Hi, we have a customer with a row of dip tanks who wants the handling automated. He needs a transporter crane that hangs under the ceiling beams, runs along the row, dips a carrier of hanging work, leaves it on a tank and fetches it later with nobody touching it. The work must not swing. The load is 1000 kg on two parallel bars, either all on one bar or half on each, with at least 2.3 m of hanging length per bar. I expect about ten cranes a year.

The beams are IPE 240, 2040 mm apart between centres and true to 4 mm either way. We supply them in 6 m bays, and I want at least 3 m of travel on a single bay. Pipes start 50 mm above the beams, and the clear width is 3.4 m. We need at least 1.8 m of lift, and at the top the bars must hang no more than 1.5 m below the beams' underside. Fully loaded it should lift at 7 m/min and travel at 18 m/min. Crane plus one bay, without work, must stay under 1.5 t. Power is 400 V three-phase at 16 A, and orders come by fieldbus from the line's desk. The air is wet and full of fumes. The baths work without current. If the power fails, the load stays where it is.

We're a steel fabrication and machine shop. At this number there is no money for moulds, dies or casting patterns, and our deburring tumbler takes nothing over 300 mm. It's a mid-priced machine: cost matters, but a stopped line costs the customer more.

# The design

**Two metres of lift under a low ceiling**

A plain rope hoist would be cheapest, but its load swings whenever the crane brakes, so the carrier needs rigid guides. A one-piece mast for 1.8 m of stroke, with some 0.3 m left in its guide, is 2.1 m long and would stand far up among the pipes. The guides have to telescope. One mast in the middle would compete with the winch for the little height under the girder. Two masts, one at each end, can use the height beside it, from the top of the beams down.

That gives columns 1100 mm high. The stages inside are about as long, and some of that length must stay between rollers. The outer stage gets 800 mm of stroke, the middle one 605 and the inner one 595, which makes 2000. Two moving stages would give only 1405, so I use three.

Gravity sequences them. Going down, the outer stage stops on rubber on the column's tie rod, the middle one lands on bumpers, and the inner one runs on. Going up, each collects the next. No wire goes to the moving stages.

With one bar close to the ropes and the other 340 mm off them, the whole load on the outer bar would put 9.81 × 0.34/2 = 1.67 kNm on each mast. So the bars hang 180 mm either side of the ropes, where all of it on one gives 9.81 × 0.18/2 = 0.88 kNm. I estimate that an emergency stop with the masts down adds 0.8 kNm and its overshoot as much again, which makes 2.5 kNm. Plastic rollers alone would be a poor answer, so I split the duty. Acetal rollers of 65.6 mm guide between track flanges 66 apart. Steel track rollers run on the track floor and take the moment. In the column they are 265 mm apart, so they see 0.88/0.265 = 3.3 kN at rest and about 9.4 kN at the peak. Slotted shims under their forks set the play after welding, from outside.

The tracks are UPN 80 in S355, milled inside because the rolled flanges taper. The columns are folded from 6 mm S355, 450 × 135. Both suit a shop with a laser, brake, saw and mill.

**Girder and carriages**

The girder is an H of 200 × 200, welded from laser-cut plates. Bending hardly troubles it, but twist does. As an open section with J = 146 000 mm⁴ and 10 mm flanges, 0.88 kNm gives 880 000 × 10/146 000 = 60 MPa of shear, and the stop nearly triples that. A gusset at each end therefore ties both flanges and the web to the carriage plate above.

Each carriage has two 120 × 60 tubes, one on either side of the beam, with four 100 mm wheels on the lower flange. The left wheels guide with 0.7 mm of play. The right ones have 4.5 mm each way, which covers the 4 mm error in the beams. Catch lugs land on the flange if a wheel breaks.

I take 2 t as the moving mass. Rolling at 1 % needs 0.2 kN and 0.25 m/s² needs 0.5 kN, so 0.7 kN in all. One drive on one rail would push with that force 1.02 m off centre and turn the crane on its flanges, so each carriage gets a 0.37 kW gearmotor. Its cross shaft drives two wheels through teeth cut in their flanges. The ratio is 12 × 44/24 = 22, and 2.5 Nm × 22/0.05 m = 1.1 kN each before losses. At 1400 rpm that is 20 m/min.

The travel brakes are deliberately soft at 1.2 Nm: 2 × 1.2 × 22/0.05 = 1.06 kN, or about 0.5 m/s². Harder brakes would load the lowered masts more.

**The hoist**

Carrier, beam and stages add about 420 kg to the work, by estimate, so the ropes hold 13.9 kN. Two 6 mm ropes with two falls each carry 3.5 kN per fall, against a breaking load of about 19 kN. Two falls also halve the drum's torque: 13.9/2 kN × 0.123 m = 0.85 kNm.

A motor mounted beyond its gearbox would hang some 335 mm further out on one side of the girder. I put it inside the drum instead: 176 mm of motor in a 204 mm bore. The drum turns on two thin 220 × 270 bearings in 30 mm aluminium plates, which save about 16 kg over steel. A 25:1 gearbox and a 19-tooth pinion drive 88 teeth on the drum's flange, 116:1 in all. With 10 Nm at 2390 rpm and 12 % losses that gives 16.5 kN at 8 m/min. The load asks 7.4 Nm of the 20 Nm spring-applied brake.

The drum is C45 tube, turned, hobbed and hardened on its teeth. It is the longest lathe job. The sheaves are turned acetal, 140 mm at the rope.

**Letting go of the carrier**

Powered grippers would need wires down the masts. Four fixed V saddles do the job by movement alone. The carrier rests in them by round horns. The crane sets it on the tank, sinks 43 mm more, travels 57 mm and rises clear. On the way back a saddle centres a horn that is up to 26 mm off. The horns sit at -290 and +350 mm along the rails and both bars hang between them, so no load on the bars tips the carrier.

The carrier is welded from 316, with five square tubes standing on a corner so that liquid runs off. The flight bars are 6061: a 50 × 6 tube with a 60 × 15 strip below, hung at two points 1350 apart. With all 1000 kg at midspan the moment is 9.81 × 1.35/4 = 3.3 kNm, and the strip sees about 117 MPa at the nearest hole. The long weld lies close to the neutral axis, where its softened metal does little harm.

**Power and stopping**

A festoon beside the right beam brings in 400 V and fieldbus. A pin on the crane only pulls the first trolley and floats in its window. The box holds two inverters, a controller and a safety relay. A filter fan would draw the hall's fumes over them, and corroded controls stop the line, so the box is closed and an air-to-air heat exchanger on its door cools it. At full power I estimate 90 W of heat from the hoist's inverter, 40 from the travel's, 25 from the power supply and 45 from the rest. At 15 W/K these 200 W warm the box by 200/15 = 13 K. It should stay under 50 °C, so the air around it may reach 37 °C. The hoist brake has two relays in series, so one welded contact cannot keep it open. A laser sensor and flags under the beams find the tanks.

**Building it**

The portal is welded first, with carriage plates and gussets before the columns close the ends. The stages are nested, pushed up into the columns and held by the tie rod. The cross beam is sawn to the measured span and shimmed by 0 to 4 mm at each end. The winch is finished on the bench and bolted under the girder. Each wheel cheek is reamed together with its tube, which, with a dowel for each tube, lines up the cross shaft but makes the cheeks non-interchangeable. Cheeks and gussets stay under 300 mm for the tumbler, and larger exposed edges are ground.

**Against the brief**

- Load, half on each bar or all of it on either one: lifting it is met, 16.5 kN against 13.9. Strength isn't fully shown: the fatigue of masts, carrier and welds has to be worked out, for a number of lifts that the customer must name.
- Steady carrier, set down and fetched unaided: to be tested. The masts guide it over the whole lift. The work itself hangs on wires and can sway, so the travel ramps must be matched to its swing.
- Hanging length: met, 2.58 m between the end holes against 2.3.
- Lift: met, 2.0 m in all and 1.96 m up to the top switch. Less the 43 mm for letting go, the carrier gets 1.92 m against 1.8. At the switch the bars' lower edge is 1.39 m under the beams, against 1.5: met.
- Height above the beams: met. The raised masts are level with their tops, and the festoon's screws stand 16 of the free 50 mm over them.
- Width: met, 3.02 m of 3.4.
- Travel on one bay: met, 3.46 m between the limit flags against 3. The last 270 mm before each buffer are kept for stopping.
- Speeds: met by calculation, 8 and 20 m/min against 7 and 18.
- Supply: met in steady running, where the motors draw 6.1 + 2 × 1.1 = 8.3 A and the 24 V supply about 0.6 A. The inverters' short peaks could add up to 11 + 5 = 16 A, which with the 24 V supply is too much, so the controller must keep the two starts apart.
- Orders by fieldbus: met, the controller has the port.
- Wet air and fumes: to be tested. The control box keeps its own air. How warm the hall gets under the ceiling is to be measured: above 37 °C the box needs a stronger heat exchanger.
- Mass: estimated at 1190 kg, perhaps 1355 if the steelwork comes out heavy. To be weighed.
- Holding on power failure: met by calculation, 20 Nm of brake against 7.4, to be tested.
- Tooling: met, no made part needs a mould, die or pattern.
- Cost: not costed, to be done before release.

The weak spots are these. With one bar full the mast tracks may reach about 270 MPa in the overshoot of an emergency stop, which needs a test. Their 5 mm floor under a 9.4 kN roller is still to be worked out, and thickened if it yields. The lowered feet spring an estimated 30 mm either way along the rails, so the tanks' saddles need 35 mm of lead-in. Those saddles are part of the tanks, so this goes on the crane's installation drawing. The V saddles catch only 26 mm, so the empty feet's spring must be shown to stay below that. Braking relies on four driven wheels, and a stop with the masts down can leave only some 7 kN on them. That takes a friction of about 1.06/7 = 0.15, to be tried on wet beams; if they slip, more wheels must be driven. The tracks are bare and greased, and in this air they need regular care.

design.py (build123d, millimetres) builds the pieces and their assembly, and ends with product, the parts list, where each made piece names the folder of its shop programs. Part 1 of 5:

FILE: design.py
"""Underslung 1000 kg transporter crane with two three-stage telescopic masts, on one bay of its runway."""
import math
from collections import defaultdict

from build123d import *


X, Y, Z = Vector(1, 0, 0), Vector(0, 1, 0), Vector(0, 0, 1)
BOTH = (-1, 1)
PITCH = {3: 0.5, 4: 0.7, 5: 0.8, 6: 1, 8: 1.25, 10: 1.5, 12: 1.75, 16: 2}  # ISO 261 coarse threads
CLEAR = {3: 3.4, 4: 4.5, 5: 5.5, 6: 6.6, 8: 9, 10: 11, 12: 13.5}  # ISO 273 clearance holes
HEXAGON = {4: (7, 2.8, 3.2), 6: (10, 4, 5.2), 8: (13, 5.3, 6.8), 10: (16, 6.4, 8.4), 12: (18, 7.5, 10.8), 16: (24, 10, 14.8)}  # flats, head, nut
LOCK_NUT_H = {10: 11.4, 12: 14.4, 16: 19.6}  # over the nylon insert
END_WASHER_T, LOCK_WASHER_T, TOOTHED_WASHER_T, EARTH_LUG_T, SEALING_WASHER_T = 2.5, 0.9, 0.5, 1, 1
WASHER = {8: (8.4, 16, 1.6), 10: (10.5, 20, 2), 16: (17, 30, 3)}  # ISO 7089: bore, outside, thickness
SUNK_HEAD_D = 22.4  # ISO 10642 M10
EDGE = 0.5  # lead-in chamfer and edge break
SLIP, PRESS, SOFT_PRESS = 0.02, 0.02, 0.2  # taken off a shaft that slides in, and off a seat that grips in metal or in plastic
MODULE, BACKLASH = 3, 0.2  # all open gearing

GIRDER_L, GIRDER_W, GIRDER_H, FLANGE_T, WEB_T = 2750, 200, 200, 10, 6
GIRDER_Z = 2625
GIRDER_TOP, GIRDER_END = GIRDER_Z + GIRDER_H, GIRDER_L / 2
WEB_HOLE_X, WEB_HOLE_Z, WEB_HOLE_D = 1290, 2665, 16  # cable way
GUSSET_X, GUSSET_T, GUSSET_FOOT, GUSSET_HEAD, GUSSET_COPE = 1255, 10, 90, 195, 15  # behind the web, under each carriage plate
GUSSET_WAY_Y, GUSSET_WAY_Z, GUSSET_WAY_D = 75, 2735, 40  # cable way
BRACE, BRACE_T, BRACE_R = 25, 2, 4
BRACE_TOP, BRACE_FOOT = (835, 78, GIRDER_Z), (GIRDER_END, 190, 2200)

# Fixed columns. A mast's own x points outward from its centre line.
COLUMN_W, COLUMN_D, COLUMN_H, COLUMN_T, COLUMN_R = 450, 135, 1100, 6, 10
COLUMN_Z, COLUMN_BACK = 2000, 62
MAST_X = GIRDER_END + COLUMN_BACK
COLUMN_IN = COLUMN_W / 2 - COLUMN_T
MOUTH_H, MOUTH_T = 230, 4
COLUMN_ROLLERS, COLUMN_FORKS = (92, 230), (30, 295)  # above the column's lower end
PAD, PAD_PITCH, PAD_THREAD = 50, 34, 18  # foot of a thrust roller's fork
TIE_X, TIE_D, TIE_T, TIE_ROD_L = 60, 16, 1.5, 474
TIE_BUFFER_BORE, TIE_BUFFER_D, TIE_BUFFER_L = 15.5, 26, 50
TOP_SWITCH_Y, TOP_SWITCH_Z = -188, 1075  # the outer track covers it over the last 35 of the lift

# Telescopic stages
TRACK_W, TRACK_D, TRACK_L = 80, 45, 1110  # UPN 80
TRACK_IN, TRACK_T = 66, 5  # between its flanges and under its floor, both milled
GUIDE_GAP, GUIDE_PLAY, THRUST_PLAY = 48, 0.2, 0.1  # from a roller's seat to the floor of its track; play at each flank and at the floor
SHIM_T, SHIM_D = 1, 30  # shims under the forks set the play at the floor after welding
BLOCK_W, BLOCK_H, BLOCK_T, BLOCK_Z, STAGE_FORKS = 50, 50, 15, (95, 325), (30, 390)  # above a track's lower end
OUTER_BACK = COLUMN_IN - GUIDE_GAP - TRACK_T
MIDDLE_BACK = OUTER_BACK - BLOCK_T - GUIDE_GAP - TRACK_T
OUTER_Z, MIDDLE_Z, INNER_Z = 1200, 1000, 915
INNER_W, INNER_L, CORE, CORE_T, CORE_R = 150, 1170, 70, 5, 8
FLAT_T = (TRACK_W - CORE) / 2
INNER_IN, FLANK_FROM = 71, CORE / 2 + EDGE  # between the flats, milled after welding down to just over the core
COLLAR_T, COLLAR_IN, COLLAR_OUT, COLLAR_GAP = 10, 61, 65, 5
OUTER_COLLAR_W, MIDDLE_COLLAR_W = 464, 364
CAP_LAP = 2
ROLLER_D, INNER_ROLLER_D, ROLLER_W, ROLLER_BORE = TRACK_IN - 2 * GUIDE_PLAY, INNER_IN - 2 * GUIDE_PLAY, 35.5, 25
PIN_L, PIN_D, PIN_HEAD_D, PIN_HEAD_H, PIN_SINK_D, PIN_SINK_H = 41, 24.85, 38, 5, 18, 11
THRUST_BORE, THRUST_D, THRUST_W = 17, 40, 21  # yoke track roller NATR 17
THRUST_SLOT, THRUST_UNDER, THRUST_NOSE, THRUST_SCREW_X, SET_SCREW_L = 21.4, 22, 15, 18, 6
THRUST_PIN_D = THRUST_BORE - 2 * SLIP
COLUMN_REACH = GUIDE_GAP - SHIM_T - THRUST_PLAY - THRUST_D / 2  # from a fork's foot to its pin
STAGE_REACH = COLUMN_REACH + BLOCK_T
BUMPER_D, BUMPER_H, BUMPER_STUD, BUMPER_IN, CAP_BUMPER_Y = 25, 15, 10, 13, 90
DOG_W, DOG_D, DOG_T, DOG_GAP, DOG_SCREWS = 65, 60, 12, 1, (10, 30)  # gap and screws count from the floor of its track
OUTER_STROKE = COLUMN_Z - OUTER_Z
TIE_Z = OUTER_Z + TRACK_L - TIE_BUFFER_D / 2
MIDDLE_RISE = OUTER_Z - MIDDLE_Z - BUMPER_H
MIDDLE_DROP, INNER_STROKE = 420, 595
LANDING = STAGE_FORKS[1] + PAD / 2 + BUMPER_H
MIDDLE_DOG_Z = OUTER_Z + LANDING + MIDDLE_DROP + DOG_T / 2
INNER_DOG_Z = MIDDLE_Z + LANDING + INNER_STROKE + DOG_T / 2

# Reeving
ROPE_D, FALLS = 6, 2
BEARING_BORE, BEARING_D, BEARING_W, BEARING_SPLIT = 25, 52, 15, 33.6  # 6205
SHOULDER_D, RIB_D = 32, 46  # each touches one ring of a 6205
SHEAVE_R, SHEAVE_D, SHEAVE_RIB, GROOVE_R, GROOVE_ANGLE = 70, 156, 3, 3.2, 45
SHEAVE_W = 2 * BEARING_W + SHEAVE_RIB
SPACER_BORE = 25.5
FORK_GAP, FORK_T = 40, 8
FORK_W = FORK_GAP + 2 * FORK_T
KEEPER_L, KEEPER_W, KEEPER_T, KEEPER_PITCH, KEEPER_UP = 56, 20, 5, 36, 19.5  # axle holder after DIN 15058
NECK_D, NECK_PLAY, PIN_END = 18, 0.4, 5
NECK = (FORK_W - NECK_PLAY, FORK_W + KEEPER_T + NECK_PLAY)
HEAD_SHEAVE_Z, HEAD_CHEEK_W, HEAD_CHEEK_H = 2520, 153, 165
SOCKET_DROP, SOCKET_H, SOCKET_UP, CELL_D, CELL_H = 95, 110, 60, 32, 15

# Feet and cross beam
PACKER_W, PACKER_H, PACKER_T = 130, 50, 25
ROPE_U = -(TRACK_W / 2 + PACKER_T + FORK_W / 2)
ROPE_X = MAST_X + ROPE_U
FOOT_W, FOOT_H, FOOT_SHEAVE_Z = 170, 263, 1095
FOOT_BLOCK_T, FOOT_BLOCK_H = 30, MIDDLE_Z - COLLAR_T - BUMPER_H - INNER_Z
GUARD_H, GUARD_T = 48, 6
GUARD_R = (SHEAVE_D + GUARD_T) / 2 + ROPE_D / 3  # a slack rope cannot leave its groove
ARM_L, ARM_H, ARM_T, ARM_R, ARM_Z = 640, 60, 5, 8, 905
ARM_CAP_T = 3
EYE_YS, EYE_Z, EYE_OUT, EYE_D, EYE_HOLE, EYE_T = (-235, 305), 926, 16, 26, 14, 6
SKID_TOP, SKID_FOOT, SKID_H, SKID_T, SKID_U, SKID_Y = 140, 70, 60, 8, -35, 79
BEAM, BEAM_T, BEAM_R, BEAM_Z = 50, 3, 5, 1050
END_W, END_H, END_T, END_PITCH = 140, 60, 8, 104
BEAM_SHIM_T = 2  # the beam is sawn to the measured span, and 0 to 4 of shims at each end take up the rest
BEAM_L = 2 * (ROPE_X - FORK_W / 2 - BEAM_SHIM_T - END_T)
LUG_L, LUG_T, LUG_LAP = 120, 12, 6
HOOK_T, HOOK_W, HOOK_MOUTH, HOOK_ANGLE, HOOK_FLOOR, HOOK_DROP = 50, 54, 52, 60, 20, 45  # floor and drop count down from the horn's axis
RELEASE_SINK, RELEASE_TRAVEL = 43, 57  # the hooks come free after 27 to 59 of sinking and 45 to 69 of travel
LUG_X = ROPE_X - FORK_GAP / 2 - LUG_T

RAIL_X, RAIL_Z, RAIL_Y, RAIL_L = 1020, 2880, -1700, 6000
RAIL_W, RAIL_H, RAIL_WEB, RAIL_FLANGE, RAIL_ROOT = 120, 240, 6.2, 9.8, 15
RAIL_TOP = RAIL_Z + RAIL_H
TRAVEL = (-700, 3300)
STOP_W, STOP_D, STOP_T, STOP_H, STOP_Z, STOP_BOLT, STOP_PITCH = 120, 80, 14, 80, 2946, 50, 44
BUFFER_D, BUFFER_H, BUFFER_FACE_T, BUFFER_STUD, BUFFER_Z = 50, 40, 5, 10, 2931
FLAG_L, FLAG_W, FLAG_T, FLAG_SENSOR_Y, FLAG_GAP, STATIONS = 80, 25, 20, 170, 5, (0, 1500, 3000)  # the bare rail stays three sensing ranges off
FLAG_LANE, LIMIT_FLAG_L, LIMIT_AHEAD = 25, 300, 270  # each end has its own lane, whose flag runs on past the buffer's stroke
FLAG_SENSORS = (-RAIL_X + FLAG_LANE, RAIL_X - FLAG_LANE, RAIL_X + FLAG_LANE)  # tanks, near limit, far limit
SENSOR_L, SENSOR_HOLE = 65, 12.5  # M12 x 1 barrel

# End carriages. A carriage's own x counts from its rail.
PLATE_W, PLATE_L, PLATE_T, PLATE_SLOT = 500, 410, 20, (36, 20)
PLATE_WINDOW = (300, 130)  # for an inner seam on the girder
CHEEK_IN, CHEEK_T, CHEEK_R = 82, 10, 15
CHEEK_OUT = CHEEK_IN + CHEEK_T
CHEEK_NOSE = 855
CHEEK = [(595, 3010), (595, 2810), (640, 2775), (825, 2775), (CHEEK_NOSE, 2850), (CHEEK_NOSE, 2945), (825, 3010)]
TUBE_W, TUBE_H, TUBE_T, TUBE_R, TUBE_L = 60, 120, 4, 8, 1290
STRAP_L, STRAP_W, STRAP_T, STRAP_PITCH, STRAP_Y = 128, 50, 20, 92, 165
TUBE_X, TUBE_Z = CHEEK_OUT + TUBE_W / 2, GIRDER_TOP + PLATE_T + STRAP_T + TUBE_H / 2
CHEEK_BOLTS = [(622, TUBE_Z + s * 27) for s in BOTH]
FITTED_D, FITTED_L = 17, 14  # shank of a DIN 609 M16 bolt, in holes reamed through cheek and tube together
PEG_D, PEG_L, PEG_UP, PEG_SLOT = 16, 40, 6, (26, 16.2)  # a dowel sets each tube along the rail and leaves the gauge free
STAY_Y, STAY_Z, STAY_L = 628, 2822, 340
WHEEL_D, WHEEL_W, WHEEL_FLANGE, WHEEL_TEETH, WHEEL_GAP, WHEEL_Y = 100, 53, 19.3, 44, 2, 770
FLOATING_FLANGE = 15.5  # the left rail guides; the right wheels leave 4.5 each way for the span
CATCH_L, CATCH_T, CATCH_H, CATCH_Y, CATCH_Z = 47, 20, 40, 675, 2920  # lands on the rail if a wheel breaks
WHEEL_Z = RAIL_Z + RAIL_FLANGE + WHEEL_D / 2
AXLE_THREAD, AXLE_SHORT = 22, 0.3
PINION_TEETH, PINION_W, PINION_LEAN = 24, 15, 20
MESH = MODULE * (WHEEL_TEETH + PINION_TEETH) / 2
SHAFT_Y = WHEEL_Y - MESH * math.sin(math.radians(PINION_LEAN))
SHAFT_Z = WHEEL_Z - MESH * math.cos(math.radians(PINION_LEAN))
SHAFT_D, SHAFT_BODY_D, SHAFT_PLAY, SHAFT_DRIVEN = 20, 26, 0.04, 120
SHAFT_BODY = CHEEK_IN - WHEEL_GAP - PINION_W
SHAFT_KEYS = ((-72.5, 14), (91, 50))  # middle and length
KEY_20 = (6, 6, 3.5, 2.8)  # DIN 6885: width, height, depth in shaft and hub
SPIGOT_D, SHAFT_BUSH_D = 72, 24
TRAVEL_GEARS = (48, 12, 37.5, 12.5)  # pitch radii from output to motor
TRAVEL_FEET = [(a, b) for a in (-40, 40) for b in (-70, 70)]
FOOT_T = 10  # flanges of the gearboxes
TRAVEL_CASE_H, TRAVEL_MOTOR_D, TRAVEL_MOTOR_L, TRAVEL_COWL_L = 90, 124, 165, 85

# Winch. Its own z is the drum's axis and points to the near side; its y is up.
WINCH, WINCH_T, WINCH_IN, WINCH_R, WINCH_EYE = 330, 30, 105, 8, 216
SEAT_W, SEAT_T, SEAT_L, SEAT_BOLT_X, SEAT_THREAD = 60, 25, 270, 150, 28
WINCH_Z, WINCH_OUT = GIRDER_Z - SEAT_T - WINCH / 2, WINCH_IN + WINCH_T
RING_R, RING_HOLE, RING_ANGLES, CORNER_HOLE = 155, 13, (8, 35, 66, 114, 145, 188, 215, 246, 294, 325), 135
GEARBOX_FLANGE, GEARBOX_PITCH, GEARBOX_DOWEL, DOWEL_D = (290, 230), (240, 190), (100, 105), 6  # about the motor
DOWEL_FLOAT = 1  # each way along the line of the two dowels, at the one further from the pinion
STAY_AT, STAY_D, STAY_THREAD = (147, 112), 16, 22
STAYS, STUD_L = [(a * STAY_AT[0], b * STAY_AT[1]) for a, b in ((1, 1), (-1, 1), (-1, -1))], 110  # the first lies under the gearbox
PIN_HOLE, PIN_HOLES, EDGE_HOLE, EDGE_HOLE_Y, EDGE_HOLE_DEPTH = 6, ((-41, -136), (128, -66)), 9, -122, 6
SIDE_H, SIDE_T, SIDE_SCREWS, SIDE_THREAD = 150, 6, (35, 95), 16
DRUM_D, DRUM_BORE, DRUM_END, DRUM_FLANGE, DRUM_TEETH, DRUM_GEAR_W = 244, 204, 102, 6, 88, 26
JOURNAL_D, BIG_BEARING_D, BIG_BEARING_W, JOURNAL_Z, DRUM_SHOULDER, RELIEF_D = 220, 270, 24, 104, 232, 256  # 61844
DRUM_FLOAT = 0.2  # in each seat
BIG_SEAT_D = BIG_BEARING_D + 2 * SLIP  # 270 H7: the outer rings stand still under the rope's pull and slide in by hand
LEAD, TURNS, SCORE_DEPTH, SCORE_TIP, CLAMP_Z, CLAMP_LAND = 7, 9, 2, 2.5, 10, 24  # rope grooves
CLAMP_ANGLES, CLAMP_H, CLAMP_BITE = (90, 270), 11, 1.5
WRAP_R = DRUM_D / 2 - SCORE_DEPTH + ROPE_D / 2
FIN_T, FIN_Y, FIN_GAP, FIN_PITCH, FIN_NOTCH = 12, 25, 2, 120, (28, 12)  # keepers hold slack turns in their scores
HOIST_TEETH, HOIST_PINION_W, HOIST_SHAFT_D, HOIST_ANGLE, HOIST_HOLE = 19, 30, 36, 55, 40
SPLINES, SPLINE_IN, SPLINE_OUT, SPLINE_W = 6, 26, 32, 6  # ISO 14, 6 x 26 x 32
SPLINE_WAY, SPLINE_TOOTH = SPLINE_W + 0.07, SPLINE_W - 0.07  # its sliding fit H11/d10; the ground bore centres the pinion
PINION_SINK_D, PINION_SINK_H = 33, 10  # the end screw lies below the pinion's face, clear of the rope
HOIST_MESH = MODULE * (DRUM_TEETH + HOIST_TEETH) / 2
HOIST_GEARS = (72.5, 14.5, 61.25, 12.25)  # pitch radii from output to motor
HOIST_CASE_H, HOIST_MOTOR_D, HOIST_MOTOR_L, HOIST_COWL_L = 90, 176, 215, 120

# Braking resistor. Its own z points to the near side.
CAGE_X, CAGE_Z, CAGE_W, CAGE_H, CAGE_D = 520, 2708, 430, 260, 280
SHEET_T, SHEET_R, CAGE_LIP = 1.5, 2, 22
VENT_L, VENT_W, VENT_PITCH = 224, 9, 19
CAGE_KNOB_D, CAGE_KNOB_H, CAGE_KNOB_STUD = 28, 40, 8
CAGE_SCREWS, CAGE_SCREW_IN, CAGE_PILOT = (150, 80), (14, 8), 3.3
GRID_PITCH, CAGE_FEET, CAGE_GLAND = 288, (380, 160), (130, -105)
POST_W, POST_T, POST_L, POST_OFF = 50, 25, 235, 12

# Control box. Its own z points out of the door, away from the viewer.
BOX_X, BOX_Y, BOX_Z, BOX_W, BOX_H, BOX_D = 445, 145, 2515, 530, 500, 200
RIM_W, RIM_T, GASKET_T, GASKET_SET, DOOR_SPACER_D, DOOR_OVER, DOOR_LIP = 25, 5, 3, 2, 10, 5, 16
DOOR_SCREWS = [(a * (BOX_W - RIM_W) / 2, b * 180) for a in BOTH for b in (-1, 0, 1)]
HINGE_YS, HINGE_L, HINGE_T, HINGE_D, HINGE_PIN_D, HINGE_OUT, HINGE_LEAF, HINGE_SCREWS = (-100, 100), 40, 3, 10, 5, 11, 56, (48, 22)
DOOR_FACE, HINGE_X = BOX_D + GASKET_SET + SHEET_T, -BOX_W / 2 - HINGE_OUT
HINGE_SCREW_YS = [y + s * HINGE_SCREWS[1] / 2 for y in HINGE_YS for s in BOTH]
STOP_BUTTON_AT, BUTTON_HOLE = (-150, -150), 22.5  # IEC 60947-5-1
COOLER_X, COOLER_W, COOLER_H, COOLER_D, COOLER_T, COOLER_PITCH = 115, 166, 400, 150, 2, (194, 390)  # heat exchanger on the door, and its flange
COOLER_VENT, COOLER_VENT_Y, COOLER_PORT_D = (150, 100), 130, 90  # the box's air leaves by the upper opening and returns by the lower one
GLAND_HOLE, GLAND_OUT, GLANDS = 20.5, 55, (190, 145, 100, 50, -20, -85, -140, -190)  # M20 x 1.5
SPARE_GLAND = (-183, 126)
HANGER_W, HANGER_T, HANGER_R, HANGER_DROP, HANGER_X, HANGER_BOLT_Y, HANGER_HOLES = 50, 8, 10, 185, 175, 60, (150, 220)
DUCT_W, DUCT_D, DUCT_T, DUCT_FROM, DUCT_TO, DUCT_SCREWS = 30, 100, 2, -205, 95, (-170, 60)
TRUNK, TRUNK_L, TRUNK_Z, TRUNK_SCREWS = 40, 1300, 2700, (-500, 0, 500)  # duct on the back of the girder
DUCT_FLOAT = 2  # each way in the slots of a duct's base
PANEL_W, PANEL_H, PANEL_T, PANEL_UP, PANEL_PITCH = 460, 430, 4, 12, (430, 400)
HOIST_INVERTER, TRAVEL_INVERTER = (145, 80, 110, 220, 150), (35, 80, 80, 220, 135)  # x, y, width, height, depth
DIN_L, DIN_PITCH, DIN_RAILS = 200, 170, ((-115, 140), (-115, 25), (105, -160), (-105, -160))  # EN 60715, 35 x 7.5
SWITCHGEAR = {  # rail, place on it, width, height, depth
    "Breaker": (0, 70, 54, 85, 70), "Power supply": (0, 18, 48, 120, 125), "Controller": (0, -52, 90, 95, 75),
    "Main contactor": (1, 77, 45, 80, 90), "Safety contactor": (1, 31, 45, 80, 90), "Safety relay": (1, -3, 22.5, 95, 110),
    "Load monitor": (1, -37, 45, 90, 100), "Thermistor relay": (1, -71, 22.5, 85, 95), "Fuse block": (1, -91, 17, 70, 60),
    "Terminal strip": (2, 0, 196, 50, 72)}
BOARD_W, BOARD_H, BOARD_T, BOARD_PITCH, BOARD_AT, BOARD_UP, TERMINAL_H = 110, 80, 1.6, (100, 70), (-115, -75), 10, 13
BOARD_TERMINALS = ((36, 32), (-30, 32), (30, -32), (-30, -32))  # supply, controller, hoist brake, travel brakes
PANEL_EARTH, SHELL_EARTH, DOOR_EARTH, CAGE_EARTH, WEB_EARTH = (-20, -100), (-30, 208), (-20, -60), (85, -105), (380, 2760)
HUB_X, HUB_Z, HUB_PITCH, HUB_PORTS, PORT_PITCH = 930, 2750, 160, 8, 16  # sensor distributor

# Distance sensor and festoon
STRUT_X, STRUT_W, STRUT_H, STRUT_THREAD = 1140, 40, 20, 9
BRACKET_W, BRACKET_H, BRACKET_FOOT, BRACKET_T, BRACKET_Y = 50, 125, 60, 3, -60
BRACKET_TOP_HOLES, BRACKET_HOLES = (25, 47), (60, 105)
JAW, JAW_T, JAW_REACH = 34, 12, 12  # flange clamps
FESTOON_X, FESTOON_Y, FESTOON_L, FESTOON_W, FESTOON_H = 1310, -700, 5000, 30, 32
FESTOON_ARMS, OUTRIGGER_W, OUTRIGGER_T, OUTRIGGER_BOLT = (-600, 1000, 2600, 4260), 40, 8, 35
TOW_Y, FESTOON_END, LOOPS, SADDLE_Z, SADDLE_R, SAG = 180, 4160, 3, 2970, 30, 750
TOW_W, TOW_T, TOW_X, TOW_Z = 40, 10, 1260, 3055
TOW_PIN_D, TOW_PIN_L, TOW_WINDOW = 12, 80, (12.4, 36)  # the pin only pulls: it floats 12 up and down and 20 across
FEED_Y, FEED_Z, FEED_PITCH, BOND_Y, SIGNAL_Y = 4225, 3055, 120, 4110, 4000

# Carrier and flight bars
LONG, LONG_T, LONG_R, LONG_PITCH, LONG_COUNT, LONG_Z = 60, 3, 5, 180, 5, 832
LONG_YS = [(k - (LONG_COUNT - 1) / 2) * LONG_PITCH for k in range(LONG_COUNT)]
CROSS_X, CROSS_L, CROSS_Z = 1183, 940, 925
LONG_L, KEEL_Z = 2 * CROSS_X + LONG, LONG_Z - LONG / math.sqrt(2)
TONGUE, TONGUE_T, TONGUE_END, TONGUE_MITRE = 40, 4, 1403, 60
CORNER_L, CORNER_W, CORNER_H, CORNER_X, CORNER_Y, CORNER_CAP_T = 334, 50, 100, 1316, 475, 3
COMB_T, CARRIER_END_Z, DRAIN_D, DRAIN_Z = 5, 785, 8, 803
HORN_YS, HORN_D, HORN_T, HORN_LEAD, HORN_FLOAT = (-290, 350), 36, 8, 3, 12  # both bars hang between the horns
HORN_ROOT, HORN_TIP = CROSS_X - LONG / 2 - 2 * COMB_T, LUG_X - HORN_FLOAT
HORN_SHANK_D, HORN_SHANK_L = 35.7, LONG + 3 * COMB_T  # it slips through the four cut holes up to its shoulder
SLAT_X, SLAT_W, SLAT_T, SLAT_FROM, SLAT_TO, SLAT_TOP = 675, 50, 12, -420, 520, 782
SADDLE_H, SADDLE_T, SADDLE_PLAY = 105, 6, 1
RACK_SHIFT, RACK_STOP = 150, (20, 30, 8)  # with its knobs loose the rack slides this far each way
UPRIGHT_H, UPRIGHT_T, KNOB_X, KNOB_Z, KNOB_D, KNOB_L, UPRIGHT_HOLE_Z = 95, 12, 10, 860, 70, 105, 810
BAR_YS, BAR_L, BAR_D, BAR_T, BAR_Z = (-180, 180), 2670, 50, 6, 630  # either side of the ropes, so that one bar may take the whole load
STRIP_L, STRIP_H, STRIP_T, STRIP_HOLE, STRIP_PITCH, STRIP_COUNT, STRIP_HOLE_Z = 2660, 60, 15, 16, 89, 30, 576
EAR_XS, EAR_W, EAR_H, EAR_T, EAR_LEAN = (1195, 1245), 20, 45, 6, 8
TAB_W, TAB_H, TAB_T, TAB_BOLT_Z = 25, 80, 12, 718
CONTACT_W, CONTACT_H, CONTACT_FOOT, CONTACT_T, CONTACT_BOLTS = 80, 72, 40, 10, (13, 20)
WORK_L, WORK_H, WORK_D, WORK_T, WORK_X, WORK_HOLES, WIRE_D = 1700, 125, 20, 2, -125, (4, 22), 2
WORK_HOLE_D, WORK_HOLE_DOWN = 8, 13
WIRE_EYE = STRIP_T / 2 + 4
SAMPLE_W, SAMPLE_H, SAMPLE_TOP, SAMPLE_HOLES = 45, 90, 305, range(6, 19, 2)
WIRE_XS, SAMPLE_XS = ([(k - (STRIP_COUNT - 1) / 2) * STRIP_PITCH for k in used] for used in (WORK_HOLES, SAMPLE_HOLES))


# ---------------------------------------------------------------- features

def at(point, z=Z, x=None):
    """A place by its origin and the ways of its z and x."""
    return Plane(origin=point, z_dir=z, x_dir=x or (Y if abs(Vector(z).X) > 0.9 else X)).location


def polar(radius, degrees):
    return radius * math.cos(math.radians(degrees)), radius * math.sin(math.radians(degrees))


def corners(width, height):
    return [(a * width / 2, b * height / 2) for a in BOTH for b in BOTH]


def block(x0, x1, y0, y1, z0, z1, mode=Mode.ADD):
    with Locations(((x0 + x1) / 2, (y0 + y1) / 2, (z0 + z1) / 2)):
        Box(abs(x1 - x0), abs(y1 - y0), abs(z1 - z0), mode=mode)


def boss(d, start, way, length, mode=Mode.ADD):
    with Locations(at(start, way)):
        Cylinder(d / 2, length, align=(Align.CENTER, Align.CENTER, Align.MIN), mode=mode)


def bore(d, start, way, length):
    boss(d, start, way, length, Mode.SUBTRACT)


def holes(d, points, plane=Plane.XY):
    """Holes right through, square to the plane."""
    with Locations(plane), Locations(*points):
        Hole(d / 2)


def rims(plate):
    """The outlines of a flat plate's two faces."""
    faces = plate.faces().sort_by(Axis.Z)
    return faces[0].outer_wire().edges() + faces[-1].outer_wire().edges()


def blind_thread(d, depth, start, way):
    """A tapped hole whose drill goes three pitches deeper and ends in its point."""
    core, drilled = (d - PITCH[d]) / 2, depth + 3 * PITCH[d]
    tip = drilled + core / math.tan(math.radians(59))
    section = half_section([(0, 0), (d / 2, 0), (d / 2, depth), (core, depth), (core, drilled), (0, tip)])
    revolve(at(start, way) * section, Axis(start, way), mode=Mode.SUBTRACT)


def outline(points, radius=0):
    """A closed sketch through the points, which faces up."""
    turning = sum(a[0] * b[1] - a[1] * b[0] for a, b in zip(points, [*points[1:], points[0]]))
    with BuildSketch() as sketch:
        Polygon(*(points if turning > 0 else points[::-1]), align=None)
        if radius:
            fillet(sketch.vertices(), radius)
    return sketch.sketch


def oblong(x0, x1, y0, y1, radius=0):
    return outline([(x0, y0), (x1, y0), (x1, y1), (x0, y1)], radius)


def centred(width, height, radius=0):
    return oblong(-width / 2, width / 2, -height / 2, height / 2, radius)


def half_section(points):
    """(radius, height) points, to be revolved about z."""
    return Plane.XZ * outline(points)


def hollow_section(width, height, wall, radius):
    with BuildSketch() as sketch:
        RectangleRounded(width, height, radius)
        RectangleRounded(width - 2 * wall, height - 2 * wall, radius - wall, mode=Mode.SUBTRACT)
    return sketch.sketch


def angle_section(width, height, wall):
    return outline([(0, 0), (width, 0), (width, wall), (wall, wall), (wall, height), (0, height)])


def channel_section(width, depth, wall, inside=None):
    a, b = width / 2, inside / 2 if inside else width / 2 - wall
    return outline([(-a, 0), (a, 0), (a, depth), (b, depth), (b, wall), (-b, wall), (-b, depth), (-a, depth)])


def folded_section(points, wall, radius):
    """Sheet with square bends: the points follow its outside, turning left."""
    outside = [Vector(p) for p in points]
    lefts = [Z.cross((b - a).normalized()) * wall for a, b in zip(outside, outside[1:])]
    inside = [p + a + b for p, a, b in zip(outside, [Vector(), *lefts], [*lefts, Vector()])]
    with BuildSketch() as sketch:
        Polygon(*outside, *inside[::-1], align=None)
        for line, r in ((outside, radius + wall), (inside, radius))[::-1]:
            fillet([v for v in sketch.vertices() if any((Vector(v) - p).length < 0.001 for p in line[1:-1])], r)
    return sketch.sketch


def u_section(width, depth, wall=SHEET_T, radius=SHEET_R):
    return folded_section([(-width / 2, depth), (-width / 2, 0), (width / 2, 0), (width / 2, depth)], wall, radius)


def tray(width, height, lip):
    """Thin sheet on z = 0 with four edges folded up."""
    bend = SHEET_T + SHEET_R
    extrude(Plane.XZ * u_section(width, lip), height / 2 - bend, both=True)
    extrude(Plane.YZ * u_section(height, lip), width / 2 - bend, both=True)


def tip_d(teeth):
    return MODULE * (teeth + 2)


def tooth_gap(teeth):
    """One gap of a 20 degree involute wheel."""
    pitch, pressure = MODULE * teeth / 2, math.radians(20)
    base, root, beyond = pitch * math.cos(pressure), pitch - 1.25 * MODULE, pitch + 1.1 * MODULE

    def flank(r):
        roll = math.acos(min(base / r, 1))
        half = (math.pi * MODULE / 2 + BACKLASH) / (2 * pitch) + math.tan(roll) - roll - math.tan(pressure) + pressure
        return polar(r, math.degrees(half))

    start = max(base, root)
    with BuildSketch() as gap:
        with BuildLine():
            Spline(*[flank(start + (beyond - start) * (k / 5) ** 1.5) for k in range(6)])
            if root < base:
                Line(flank(root), flank(base))
            mirror(about=Plane.XZ)
            for r in (root, beyond):
                x, y = flank(r)
                ThreePointArc((x, y), (r, 0), (x, -y))
        make_face()
    return gap.sketch


def cut_teeth(teeth, z, width):
    """It leaves a tooth on +x."""
    gap = extrude(Pos(0, 0, z) * tooth_gap(teeth), width, dir=Z, mode=Mode.PRIVATE)
    with PolarLocations(0, teeth, start_angle=180 / teeth):
        add(gap, mode=Mode.SUBTRACT, clean=False)


def hub_keyway(d, key, z0, z1):
    block(0, d / 2 + key[3], -key[0] / 2, key[0] / 2, z0, z1, Mode.SUBTRACT)


def shaft_keyway(d, key, z, length):
    with BuildSketch(Plane(origin=(d / 2 - key[2], 0, z), x_dir=Z, z_dir=X)) as slot:
        SlotOverall(length, key[0])
    extrude(slot.sketch, key[1], mode=Mode.SUBTRACT)


def broken(points):
    """A turned profile; a third number chamfers that corner."""
    result = []
    for before, (r, z, *size), after in zip([points[-1], *points], points, [*points[1:], points[0]]):
        for other in (before, after) if size else ():
            share = size[0] / math.dist((r, z), other[:2])
            result.append((r + (other[0] - r) * share, z + (other[1] - z) * share))
        if not size:
            result.append((r, z))
    return result


def ring_profile(inside, outside, width, edge=EDGE):
    return broken([(inside / 2, 0, edge), (outside / 2, 0, edge), (outside / 2, width, edge), (inside / 2, width, edge)])


def bearing_seats(width, grip):
    """From the top down: a 6205 seat at each end of a hub, with a rib between them."""
    seat, rib = (BEARING_D - grip) / 2, RIB_D / 2
    return [(seat, width, EDGE), (seat, width - BEARING_W), (rib, width - BEARING_W), (rib, BEARING_W), (seat, BEARING_W), (seat, 0, EDGE)]


# ---------------------------------------------------------------- portal

def make_lower_flange(dressed=True):
    with BuildPart() as flange:
        extrude(centred(GIRDER_L, GIRDER_W), FLANGE_T)
        if dressed:
            chamfer(flange.edges().filter_by(Axis.X), EDGE)
        holes(CLEAR[12], [(s * ROPE_X, -s * SHEAVE_R) for s in BOTH])
    return flange.part


def make_upper_flange(dressed=True):
    with BuildPart() as flange:
        extrude(centred(GIRDER_L, GIRDER_W), FLANGE_T)
        if dressed:
            chamfer(flange.edges().filter_by(Axis.X), EDGE)
        holes(10, [(BOX_X + s * HANGER_X, HANGER_BOLT_Y) for s in BOTH])
    return flange.part


def make_girder_web():
    with BuildPart() as web:
        extrude(oblong(-GIRDER_END, GIRDER_END, FLANGE_T, GIRDER_H - FLANGE_T), WEB_T)
        holes(WEB_HOLE_D, [(WEB_HOLE_X, WEB_HOLE_Z - GIRDER_Z)])
        holes(5, [(HUB_X + s * HUB_PITCH / 2, HUB_Z - GIRDER_Z) for s in BOTH])
        holes(5, [(x, TRUNK_Z - GIRDER_Z) for x in TRUNK_SCREWS])
        holes(4, [(WEB_EARTH[0], WEB_EARTH[1] - GIRDER_Z)])
    return web.part


def make_girder_gusset():
    """It ties both flanges and the web to the carriage plate, so a mast's moment does not twist the open girder. Its copes clear the long seams."""
    web, edge, low, high = WEB_T / 2, GIRDER_W / 2, FLANGE_T, GIRDER_H - FLANGE_T
    with BuildPart() as gusset:
        extrude(outline([(web, low + GUSSET_COPE), (web + GUSSET_COPE, low), (GUSSET_FOOT, low), (GUSSET_HEAD, high), (GUSSET_HEAD, GIRDER_H),
                         (edge + GUSSET_COPE, GIRDER_H), (edge, high), (web + GUSSET_COPE, high), (web, high - GUSSET_COPE)]), GUSSET_T / 2, both=True)
        holes(GUSSET_WAY_D, [(GUSSET_WAY_Y, GUSSET_WAY_Z - GIRDER_Z)])
    return gusset.part


def make_column(dressed=True):
    """Lies on its web; y runs up the column."""
    with BuildPart() as column:
        extrude(Plane.XZ * u_section(COLUMN_W, COLUMN_D, COLUMN_T, COLUMN_R), -COLUMN_H)
        if dressed:
            chamfer(column.edges().filter_by(Axis.Y).group_by(Axis.Z)[-1], EDGE)
        holes(CLEAR[10], [(h, COLUMN_BACK) for h in COLUMN_ROLLERS], Plane.YZ)
        holes(CLEAR[6], [(h + a, COLUMN_BACK + b) for h in COLUMN_FORKS for a, b in corners(PAD_PITCH, PAD_PITCH)], Plane.YZ)
        holes(12.5, [(TIE_Z - COLUMN_Z, COLUMN_BACK + TIE_X)], Plane.YZ)
        holes(SENSOR_HOLE, [(TOP_SWITCH_Y, TOP_SWITCH_Z)])
    return column.part


def make_mouth_plate():
    with BuildPart() as plate:
        extrude(oblong(-COLUMN_IN, COLUMN_IN, 0, MOUTH_H), MOUTH_T)
    return plate.part


def brace_plane(hand):
    """A right-hand side brace's own axes: z runs from the girder down to the column."""
    top, foot = (Vector(x, hand * y, z) for x, y, z in (BRACE_TOP, BRACE_FOOT))
    return Plane(origin=top, z_dir=foot - top, x_dir=Z.cross(foot - top))


def brace_cuts(hand):
    """The girder's underside and the column's web, seen from the brace."""
    plane = brace_plane(hand)
    seen = lambda way: Vector(way.dot(plane.x_dir), way.dot(plane.y_dir), way.dot(plane.z_dir))
    return Plane(origin=(0, 0, 0), z_dir=seen(-Z)), Plane(origin=(0, 0, math.dist(BRACE_TOP, BRACE_FOOT)), z_dir=seen(-X))


def make_brace(hand):
    with BuildPart() as brace:
        extrude(hollow_section(BRACE, BRACE, BRACE_T, BRACE_R), math.dist(BRACE_TOP, BRACE_FOOT) + BRACE, both=True)
        for cut in brace_cuts(hand):
            split(bisect_by=cut)
    return brace.part


def axle_holes(x, y):
    """The seat of a sheave pin, with the threads for its keeper."""
    holes(BEARING_BORE, [(x, y)])
    holes(6, [(x + s * KEEPER_PITCH / 2, y + KEEPER_UP) for s in BOTH])


def make_head_cheek():
    right, top = GIRDER_END - ROPE_X + SHEAVE_R, GIRDER_Z - HEAD_SHEAVE_Z
    with BuildPart() as cheek:
        extrude(oblong(right - HEAD_CHEEK_W, right, top - HEAD_CHEEK_H, top), FORK_T)
        axle_holes(0, 0)
    return cheek.part


def make_winch_seat():
    with BuildPart() as seat:
        Box(SEAT_W, SEAT_L, SEAT_T)
        holes(CLEAR[12], [(SEAT_BOLT_X - (WINCH - SEAT_W) / 2, s * (WINCH_IN + WINCH_T / 2)) for s in BOTH])
    return seat.part


def make_resistor_seat():
    with BuildPart() as seat:
        Box(POST_W, POST_L, POST_T)
        holes(8, [(-POST_OFF, CAGE_Z - GIRDER_TOP + POST_L / 2 + s * CAGE_FEET[1] / 2) for s in BOTH])
    return seat.part


def make_carriage_plate(dressed=True):
    with BuildPart() as plate:
        with BuildSketch():
            RectangleRounded(PLATE_W, PLATE_L, 5)
            with Locations(*corners(2 * TUBE_X, 2 * STRAP_Y)), GridLocations(STRAP_PITCH, 0, 2, 1):
                SlotOverall(*PLATE_SLOT, mode=Mode.SUBTRACT)  # they set the gauge to the rail
            with Locations(*[(s * TUBE_X, STRAP_Y) for s in BOTH]):
                SlotOverall(*PEG_SLOT, mode=Mode.SUBTRACT)
            RectangleRounded(*PLATE_WINDOW, 30, mode=Mode.SUBTRACT)
        extrude(amount=PLATE_T)
        if dressed:
            chamfer(rims(plate), EDGE)
        holes(SENSOR_HOLE, [(s * FLAG_LANE, FLAG_SENSOR_Y) for s in BOTH])
    return plate.part


def make_tow_post():
    with BuildPart() as post:
        extrude(centred(TOW_T, TOW_W), TOW_Z + TOW_W / 2 - GIRDER_TOP - PLATE_T)
        holes(TOW_PIN_D, [(0, TOW_Z - GIRDER_TOP - PLATE_T)], Plane.YZ)
    return post.part


def make_tie_sleeve():
    with BuildPart() as sleeve:
        Cylinder(TIE_D / 2, 2 * COLUMN_IN)
        Hole(TIE_D / 2 - TIE_T)
    return sleeve.part


def make_pad_shim():
    """It drops over the slackened screws from above."""
    with BuildPart() as shim:
        with BuildSketch():
            RectangleRounded(PAD, PAD, 2)
            with Locations((0, (PAD_PITCH - PAD) / 2)), GridLocations(PAD_PITCH, 0, 2, 1):
                SlotCenterToCenter(PAD, CLEAR[6], rotation=90, mode=Mode.SUBTRACT)
        extrude(amount=SHIM_T)
    return shim.part


# ---------------------------------------------------------------- masts

THRUST_PIN_PROFILE = broken([(0, -PAD / 2), (THRUST_PIN_D / 2, -PAD / 2, 1), (THRUST_PIN_D / 2, PAD / 2, 1), (0, PAD / 2)])
ROLLER_PIN_PROFILE = broken([
    (CLEAR[10] / 2, 0), (PIN_D / 2, 0, EDGE), (PIN_D / 2, PIN_L - PIN_HEAD_H), (PIN_HEAD_D / 2, PIN_L - PIN_HEAD_H), (PIN_HEAD_D / 2, PIN_L, 2),
    (PIN_SINK_D / 2, PIN_L, EDGE), (PIN_SINK_D / 2, PIN_L - PIN_SINK_H), (CLEAR[10] / 2, PIN_L - PIN_SINK_H)])


def roller_profile(d):
    return ring_profile(ROLLER_BORE, d, ROLLER_W, 1)


def make_guide_roller(d):
    with BuildPart() as roller:
        revolve(half_section(roller_profile(d)), Axis.Z)
    return roller.part


def thrust_fork_body(reach):
    """Its roller runs on the floor of the next track and takes the moment of a load that hangs ahead of the ropes or behind them."""
    extrude(centred(PAD, PAD), reach + THRUST_NOSE)
    block(-THRUST_SLOT / 2, THRUST_SLOT / 2, -PAD, PAD, reach - THRUST_UNDER, reach + THRUST_NOSE, Mode.SUBTRACT)
    holes(THRUST_BORE, [(0, reach)], Plane.YZ)
    bore(5, (THRUST_SCREW_X, 0, reach), Z, THRUST_NOSE)
    for x, y in corners(PAD_PITCH, PAD_PITCH):
        blind_thread(6, PAD_THREAD, (x, y, 0), Z)


def make_column_fork():
    with BuildPart() as fork:
        thrust_fork_body(COLUMN_REACH)
    return fork.part


def make_stage_fork():
    with BuildPart() as fork:
        thrust_fork_body(STAGE_REACH)
        blind_thread(6, BUMPER_STUD + 2, (0, PAD / 2, BUMPER_IN), -Y)
    return fork.part


def make_thrust_pin():
    with BuildPart() as pin:
        revolve(half_section(THRUST_PIN_PROFILE), Axis.Z)
    return pin.part


def make_roller_pin():
    """Its head keeps the roller on and stays clear of the track's floor."""
    with BuildPart() as pin:
        revolve(half_section(ROLLER_PIN_PROFILE), Axis.Z)
    return pin.part


def make_roller_block():
    with BuildPart() as seat:
        Box(BLOCK_W, BLOCK_H, BLOCK_T)
        Hole(10 / 2)
    return seat.part


def track_body():
    extrude(channel_section(TRACK_W, TRACK_D, TRACK_T, TRACK_IN), TRACK_L)
    holes(CLEAR[6], [(a, h + b) for h in STAGE_FORKS for a, b in corners(PAD_PITCH, PAD_PITCH)], Plane.XZ)


def make_outer_track():
    with BuildPart() as track:
        track_body()
    return track.part


def make_middle_track():
    with BuildPart() as track:
        track_body()
        for y in DOG_SCREWS:
            bore(CLEAR[6], (0, TRACK_T + y, MIDDLE_DOG_Z - MIDDLE_Z), X, TRACK_W / 2)
    return track.part


def collar_body(width, passing, dressed):
    """A closed ring that ties the two tracks, round the stage that passes through it."""
    blank = extrude(oblong(-COLLAR_IN, COLLAR_OUT, -width / 2, width / 2, 5), COLLAR_T)
    if dressed:
        chamfer(rims(blank), EDGE)
    extrude(centred(TRACK_W + 2 * COLLAR_GAP, passing + 2 * COLLAR_GAP, 5), COLLAR_T, mode=Mode.SUBTRACT)


def make_outer_collar(dressed=True):
    with BuildPart() as collar:
        collar_body(OUTER_COLLAR_W, 2 * (MIDDLE_BACK + TRACK_D), dressed)
    return collar.part


def make_middle_collar(dressed=True):
    with BuildPart() as collar:
        collar_body(MIDDLE_COLLAR_W, INNER_W, dressed)
    return collar.part


def make_outer_cap():
    """Its two ears land on the rubber buffers of the column's tie rod, close to the flanges."""
    a, b, ear = TRACK_W / 2, OUTER_BACK + CAP_LAP, OUTER_BACK + TRACK_D
    with BuildPart() as cap:
        extrude(outline([(-a, -b), (a, -b), (a, -ear), (COLLAR_OUT, -ear), (COLLAR_OUT, ear), (a, ear), (a, b), (-a, b)], 3), COLLAR_T)
        holes(6, [(0, s * CAP_BUMPER_Y) for s in BOTH])
    return cap.part


def make_middle_cap():
    with BuildPart() as cap:
        Box(TRACK_W, 2 * MIDDLE_BACK, COLLAR_T)
    return cap.part


def make_inner_core():
    with BuildPart() as core:
        extrude(hollow_section(CORE, CORE, CORE_T, CORE_R), INNER_L)
    return core.part


FLANK_X = (INNER_IN - CORE - FLAT_T) / 2


def make_inner_flat():
    """The core lies on its -x face; the rollers run on the two milled flanks beside it."""
    with BuildPart() as flat:
        extrude(centred(FLAT_T, INNER_W), INNER_L)
        for s in BOTH:
            block(-FLAT_T, FLANK_X, s * FLANK_FROM, s * INNER_W, 0, INNER_L, Mode.SUBTRACT)
        holes(CLEAR[6], [(CORE / 2 + y, INNER_DOG_Z - INNER_Z) for y in DOG_SCREWS], Plane.YZ)
    return flat.part


def make_stop_dog():
    """It lies flat across its track; x = 0 is the flank that it is screwed to, y = 0 the floor."""
    with BuildPart() as dog:
        block(-DOG_W, 0, DOG_GAP, DOG_GAP + DOG_D, -DOG_T / 2, DOG_T / 2)
        for y in DOG_SCREWS:
            blind_thread(6, PAD_THREAD, (0, y, 0), -X)
    return dog.part


# ---------------------------------------------------------------- feet, cross beam and reeving

def make_foot_block():
    with BuildPart() as foot:
        extrude(centred(TRACK_W, FOOT_BLOCK_T), FOOT_BLOCK_H)
        blind_thread(6, BUMPER_STUD + 2, (0, 0, FOOT_BLOCK_H), -Z)
    return foot.part


def make_foot_packer():
    with BuildPart() as packer:
        Box(PACKER_T, PACKER_W, PACKER_H)
    return packer.part


def make_foot_cheek():
    with BuildPart() as cheek:
        extrude(oblong(-FOOT_W / 2, FOOT_W / 2, 0, FOOT_H, 3), FORK_T)
        axle_holes(0, FOOT_SHEAVE_Z - INNER_Z)
        holes(8, [(s * END_PITCH / 2, BEAM_Z - INNER_Z) for s in BOTH])
    return cheek.part


def make_rope_guard():
    with BuildPart() as guard:
        Box(FORK_GAP, GUARD_T, GUARD_H)
    return guard.part


def make_foot_arm():
    with BuildPart() as arm:
        extrude(hollow_section(FORK_GAP, ARM_H, ARM_T, ARM_R), ARM_L / 2, both=True)
    return arm.part


def make_arm_cap():
    with BuildPart() as cap:
        extrude(centred(FORK_GAP - 2, ARM_H - 2, ARM_R - 1), ARM_CAP_T)
        holes(4, [(0, -ARM_H / 2 + 2 * ARM_T)])  # vent and drain
    return cap.part


def make_arm_eye():
    with BuildPart() as eye:
        with BuildSketch():
            Circle(EYE_D / 2)
            Rectangle(EYE_OUT, EYE_D, align=(Align.MAX, Align.CENTER))
        extrude(amount=EYE_T / 2, both=True)
        Hole(EYE_HOLE / 2)
    return eye.part


def make_foot_skid():
    """A wedge that centres the foot in a fork on the tank's rim."""
    a, b, step = SKID_TOP / 2, SKID_FOOT / 2, -TRACK_W / 2 - SKID_U
    with BuildPart() as skid:
        extrude(outline([(-a, 0), (-b, -SKID_H), (b, -SKID_H), (a, 0), (a, INNER_Z - ARM_Z), (step, INNER_Z - ARM_Z), (step, 0)]), SKID_T / 2, both=True)
    return skid.part


def make_hook_lug():
    """Drawn about the horn's axis; its tail lies along the arm."""
    half, low = HOOK_W / 2 + LUG_LAP, -HOOK_DROP - LUG_LAP
    under, top = ARM_Z + ARM_R - CROSS_Z, ARM_Z + ARM_H - ARM_R - CROSS_Z
    with BuildPart() as lug:
        extrude(outline([(half, low), (half, top), (-LUG_L, top), (-LUG_L, under), (-half, low)], 5), LUG_T / 2, both=True)
    return lug.part


def make_pickup_hook():
    """A V saddle with pointed lips, drawn about the axis of the horn that lies in it. It centres a horn that is 26 off."""
    lean = math.radians(HOOK_ANGLE / 2)
    apex = -HORN_D / 2 / math.sin(lean)
    lip = apex + HOOK_MOUTH / 2 / math.tan(lean)
    half = [((-HOOK_FLOOR - apex) * math.tan(lean), -HOOK_FLOOR), (HOOK_MOUTH / 2, lip), (HOOK_W / 2, lip), (HOOK_W / 2, -HOOK_DROP)]
    with BuildPart() as hook:
        extrude(outline(half + [(-x, z) for x, z in half[::-1]]), HOOK_T / 2, both=True)
        fillet(hook.edges().filter_by(Axis.Z).filter_by_position(Axis.Y, -HOOK_DROP, 0), 3)
    return hook.part


def make_cross_beam():
    with BuildPart() as beam:
        extrude(hollow_section(BEAM, BEAM, BEAM_T, BEAM_R), BEAM_L / 2, both=True)
    return beam.part


def make_beam_end(thickness):
    with BuildPart() as end:
        extrude(centred(END_W, END_H, 4), thickness)
        holes(CLEAR[8], [(k * END_PITCH / 2, 0) for k in (-1, 0, 1)])  # the middle one vents the tube
    return end.part


SHEAVE_PROFILE = broken([(SHEAVE_D / 2, 0, 4), (SHEAVE_D / 2, SHEAVE_W, 4), *bearing_seats(SHEAVE_W, SOFT_PRESS)])  # rib and fork trap both bearings
SHEAVE_PIN_L = NECK[1] + PIN_END
SHEAVE_PIN_PROFILE = broken([(0, 0), ((BEARING_BORE - SLIP) / 2, 0, 1), ((BEARING_BORE - SLIP) / 2, SHEAVE_PIN_L, 1), (0, SHEAVE_PIN_L)])

def make_sheave():
    root, rim, lean = SHEAVE_R - ROPE_D / 2, SHEAVE_D / 2 + 1, math.radians(GROOVE_ANGLE / 2)
    r, half = root + GROOVE_R * (1 - math.sin(lean)), GROOVE_R * math.cos(lean)
    mouth = half + (rim - r) * math.tan(lean)
    with BuildPart() as sheave:
        revolve(half_section(SHEAVE_PROFILE), Axis.Z)
        with BuildSketch(Plane.XZ.shift_origin((0, 0, SHEAVE_W / 2))):
            with BuildLine():
                ThreePointArc((r, -half), (root, 0), (r, half))
                Polyline((r, half), (rim, mouth), (rim, -mouth), (r, -half))
            make_face()
        revolve(axis=Axis.Z, mode=Mode.SUBTRACT)
    return sheave.part


def make_sheave_pin():
    with BuildPart() as pin:
        revolve(half_section(SHEAVE_PIN_PROFILE), Axis.Z)
        revolve(Plane.XZ * oblong(NECK_D / 2, BEARING_BORE, *NECK), Axis.Z, mode=Mode.SUBTRACT)
    return pin.part


SHEAVE_SPACER_PROFILE = ring_profile(SPACER_BORE, SHOULDER_D, SHEAVE_RIB, 0.3)


def make_sheave_spacer():
    with BuildPart() as spacer:
        revolve(half_section(SHEAVE_SPACER_PROFILE), Axis.Z)
    return spacer.part


def make_pin_keeper():
    with BuildPart() as keeper:
        extrude(centred(KEEPER_L, KEEPER_W, 2), KEEPER_T)
        holes(CLEAR[6], [(s * KEEPER_PITCH / 2, 0) for s in BOTH])
    return keeper.part


# ---------------------------------------------------------------- end carriages

def make_carriage_tube():
    with BuildPart() as tube:
        extrude(hollow_section(TUBE_W, TUBE_H, TUBE_T, TUBE_R), TUBE_L / 2, both=True)
        for s in BOTH:
            for y, z in CHEEK_BOLTS:
                bore(FITTED_D, (-TUBE_W / 2, z - TUBE_Z, s * y), X, TUBE_T)
            bore(PEG_D + SLIP, (0, -TUBE_H / 2, s * STRAP_Y), Y, TUBE_T)  # it fits either way round
    return tube.part


def make_strap():
    with BuildPart() as strap:
        Box(STRAP_L, STRAP_W, STRAP_T)
        holes(CLEAR[12], [(s * STRAP_PITCH / 2, 0) for s in BOTH])
    return strap.part


def make_locating_strap():
    with BuildPart() as strap:
        add(make_strap())
        Hole(PEG_D / 2)
    return strap.part


def make_wheel_cheek(shaft_hole, driven=False):
    """Drawn about the wheel's axle."""
    about = lambda points: [(y - WHEEL_Y, z - WHEEL_Z) for y, z in points]
    with BuildPart() as cheek:
        extrude(outline(about(CHEEK), CHEEK_R), CHEEK_T / 2, both=True)
        Hole(BEARING_BORE / 2)
        holes(FITTED_D, about(CHEEK_BOLTS))
        holes(CLEAR[12], about([(STAY_Y, STAY_Z)]))
        holes(shaft_hole, about([(SHAFT_Y, SHAFT_Z)]))
        if driven:
            holes(8, about([(SHAFT_Y + b, SHAFT_Z + a) for a, b in TRAVEL_FEET]))
    return cheek.part


def make_outer_cheek():
    return make_wheel_cheek(SHAFT_BUSH_D)


def make_inner_cheek():
    return make_wheel_cheek(SPIGOT_D)


def make_drive_cheek():
    return make_wheel_cheek(SPIGOT_D, driven=True)


AXLE_R, AXLE_END = (BEARING_BORE - SLIP) / 2, WHEEL_GAP + WHEEL_W - AXLE_SHORT
AXLE_PROFILE = broken([(0, -CHEEK_T), (AXLE_R, -CHEEK_T, 2), (AXLE_R, 0), (SHOULDER_D / 2, 0), (SHOULDER_D / 2, WHEEL_GAP),
                       (AXLE_R, WHEEL_GAP), (AXLE_R, AXLE_END, 1), (0, AXLE_END)])
WHEEL_SPACER_PROFILE = ring_profile(SPACER_BORE, SHOULDER_D, WHEEL_W - 2 * BEARING_W)
TRAVEL_PINION_PROFILE = broken([(SHAFT_D / 2, 0, EDGE), (tip_d(PINION_TEETH) / 2, 0), (tip_d(PINION_TEETH) / 2, PINION_W), (SHAFT_D / 2, PINION_W, EDGE)])
SHAFT_R, PINION_SEAT_R = (SHAFT_D - SHAFT_PLAY) / 2, SHAFT_D / 2 + PRESS
PINION_SEAT = [(SHAFT_BODY_D / 2, SHAFT_BODY), (PINION_SEAT_R, SHAFT_BODY), (PINION_SEAT_R, SHAFT_BODY + PINION_W - 1), (SHAFT_R, SHAFT_BODY + PINION_W)]
SHAFT_PROFILE = broken([(0, -CHEEK_OUT), (SHAFT_R, -CHEEK_OUT, 1), *[(r, -z) for r, z in PINION_SEAT[::-1]], *PINION_SEAT, (SHAFT_R, SHAFT_DRIVEN, 1), (0, SHAFT_DRIVEN)])


def make_wheel_axle():
    with BuildPart() as axle:
        revolve(half_section(AXLE_PROFILE), Axis.Z)
        blind_thread(10, AXLE_THREAD, (0, 0, AXLE_END), -Z)
    return axle.part


def make_catch_lug():
    with BuildPart() as lug:
        Box(CATCH_L, CATCH_T, CATCH_H)
    return lug.part


def wheel_profile(flange):
    rim = tip_d(WHEEL_TEETH) / 2
    return broken([(rim, 0), (rim, flange), (WHEEL_D / 2, flange), (WHEEL_D / 2, WHEEL_W, 2), *bearing_seats(WHEEL_W, PRESS)])


def make_wheel(flange):
    with BuildPart() as wheel:
        revolve(half_section(wheel_profile(flange)), Axis.Z)
        cut_teeth(WHEEL_TEETH, 0, flange)
    return wheel.part


def make_wheel_spacer():
    with BuildPart() as spacer:
        revolve(half_section(WHEEL_SPACER_PROFILE), Axis.Z)
    return spacer.part


def make_travel_pinion():
    with BuildPart() as pinion:
        revolve(half_section(TRAVEL_PINION_PROFILE), Axis.Z)
        cut_teeth(PINION_TEETH, 0, PINION_W)
        hub_keyway(SHAFT_D, KEY_20, 0, PINION_W)
    return pinion.part


def make_cross_shaft():
    with BuildPart() as shaft:
        revolve(half_section(SHAFT_PROFILE), Axis.Z)
        for z, length in SHAFT_KEYS:
            shaft_keyway(SHAFT_D, KEY_20, z, length)
    return shaft.part


# ---------------------------------------------------------------- winch

def winch_plate_body(hand):
    """The inner face is z = 0 and the metal lies below it; hand is -1 for the near plate, which is turned over."""
    blank = extrude(centred(WINCH, WINCH, WINCH_R), -WINCH_T)
    chamfer(rims(blank), EDGE)
    seat, relief, eye = BIG_SEAT_D / 2, RELIEF_D / 2, WINCH_EYE / 2
    revolve(half_section([(0, 0), (seat + EDGE, 0), (seat, -EDGE), (seat, -BEARING_SEAT_DEPTH), (relief, -BEARING_SEAT_DEPTH), (relief, -RELIEF_DEPTH),
                          (eye, -RELIEF_DEPTH), (eye, EDGE - WINCH_T), (eye + EDGE, -WINCH_T), (0, -WINCH_T)]), Axis.Z, mode=Mode.SUBTRACT)
    holes(RING_HOLE, corners(2 * CORNER_HOLE, 2 * CORNER_HOLE))
    holes(CLEAR[10], [(hand * x, y) for x, y in STAYS])
    bore(EDGE_HOLE, (-hand * WINCH / 2, EDGE_HOLE_Y, -WINCH_T / 2), X * hand, EDGE_HOLE_DEPTH)
    for s in BOTH:
        for k in BOTH:
            blind_thread(12, SEAT_THREAD, (s * SEAT_BOLT_X, k * WINCH / 2, -WINCH_T / 2), Y * -k)
        for y in SIDE_SCREWS:
            blind_thread(8, SIDE_THREAD, (-s * hand * WINCH / 2, s * y, -WINCH_T / 2), X * (s * hand))


BEARING_SEAT_DEPTH = JOURNAL_Z + BIG_BEARING_W - WINCH_IN + DRUM_FLOAT
RELIEF_DEPTH = BEARING_SEAT_DEPTH + 2


def make_winch_front():
    with BuildPart() as plate:
        winch_plate_body(-1)
        holes(RING_HOLE, [polar(RING_R, 180 - a) for a in RING_ANGLES])
        holes(PIN_HOLE, [(-x, y) for x, y in PIN_HOLES])
    return plate.part


def under_gearbox(points):
    """Places on the gearbox's flange, as the winch's back plate sees them."""
    return [polar(math.hypot(a, b), 180 + HOIST_ANGLE - math.degrees(math.atan2(b, a))) for a, b in points]


GEARBOX_BOLTS, GEARBOX_DOWELS = corners(*GEARBOX_PITCH), [(s * GEARBOX_DOWEL[0], s * GEARBOX_DOWEL[1]) for s in BOTH]


def make_winch_back():
    with BuildPart() as plate:
        winch_plate_body(1)
        holes(10, under_gearbox(GEARBOX_BOLTS))
        holes(DOWEL_D, under_gearbox(GEARBOX_DOWELS))
        holes(HOIST_HOLE, [polar(HOIST_MESH, HOIST_ANGLE)])
        with Locations(at((*STAYS[0], -WINCH_T), -Z)):
            CounterSinkHole(CLEAR[10] / 2, SUNK_HEAD_D / 2, counter_sink_angle=90)
    return plate.part


def make_winch_side():
    with BuildPart() as side:
        extrude(oblong(-WINCH_OUT, WINCH_OUT, WINCH / 2 - SIDE_H, WINCH / 2 - 2, 3), SIDE_T)
        holes(CLEAR[8], [(s * (WINCH_IN + WINCH_T / 2), y) for s in BOTH for y in SIDE_SCREWS])
        holes(CLEAR[6], [(CLAMP_Z + s * FIN_PITCH / 2, FIN_Y) for s in BOTH])
    return side.part
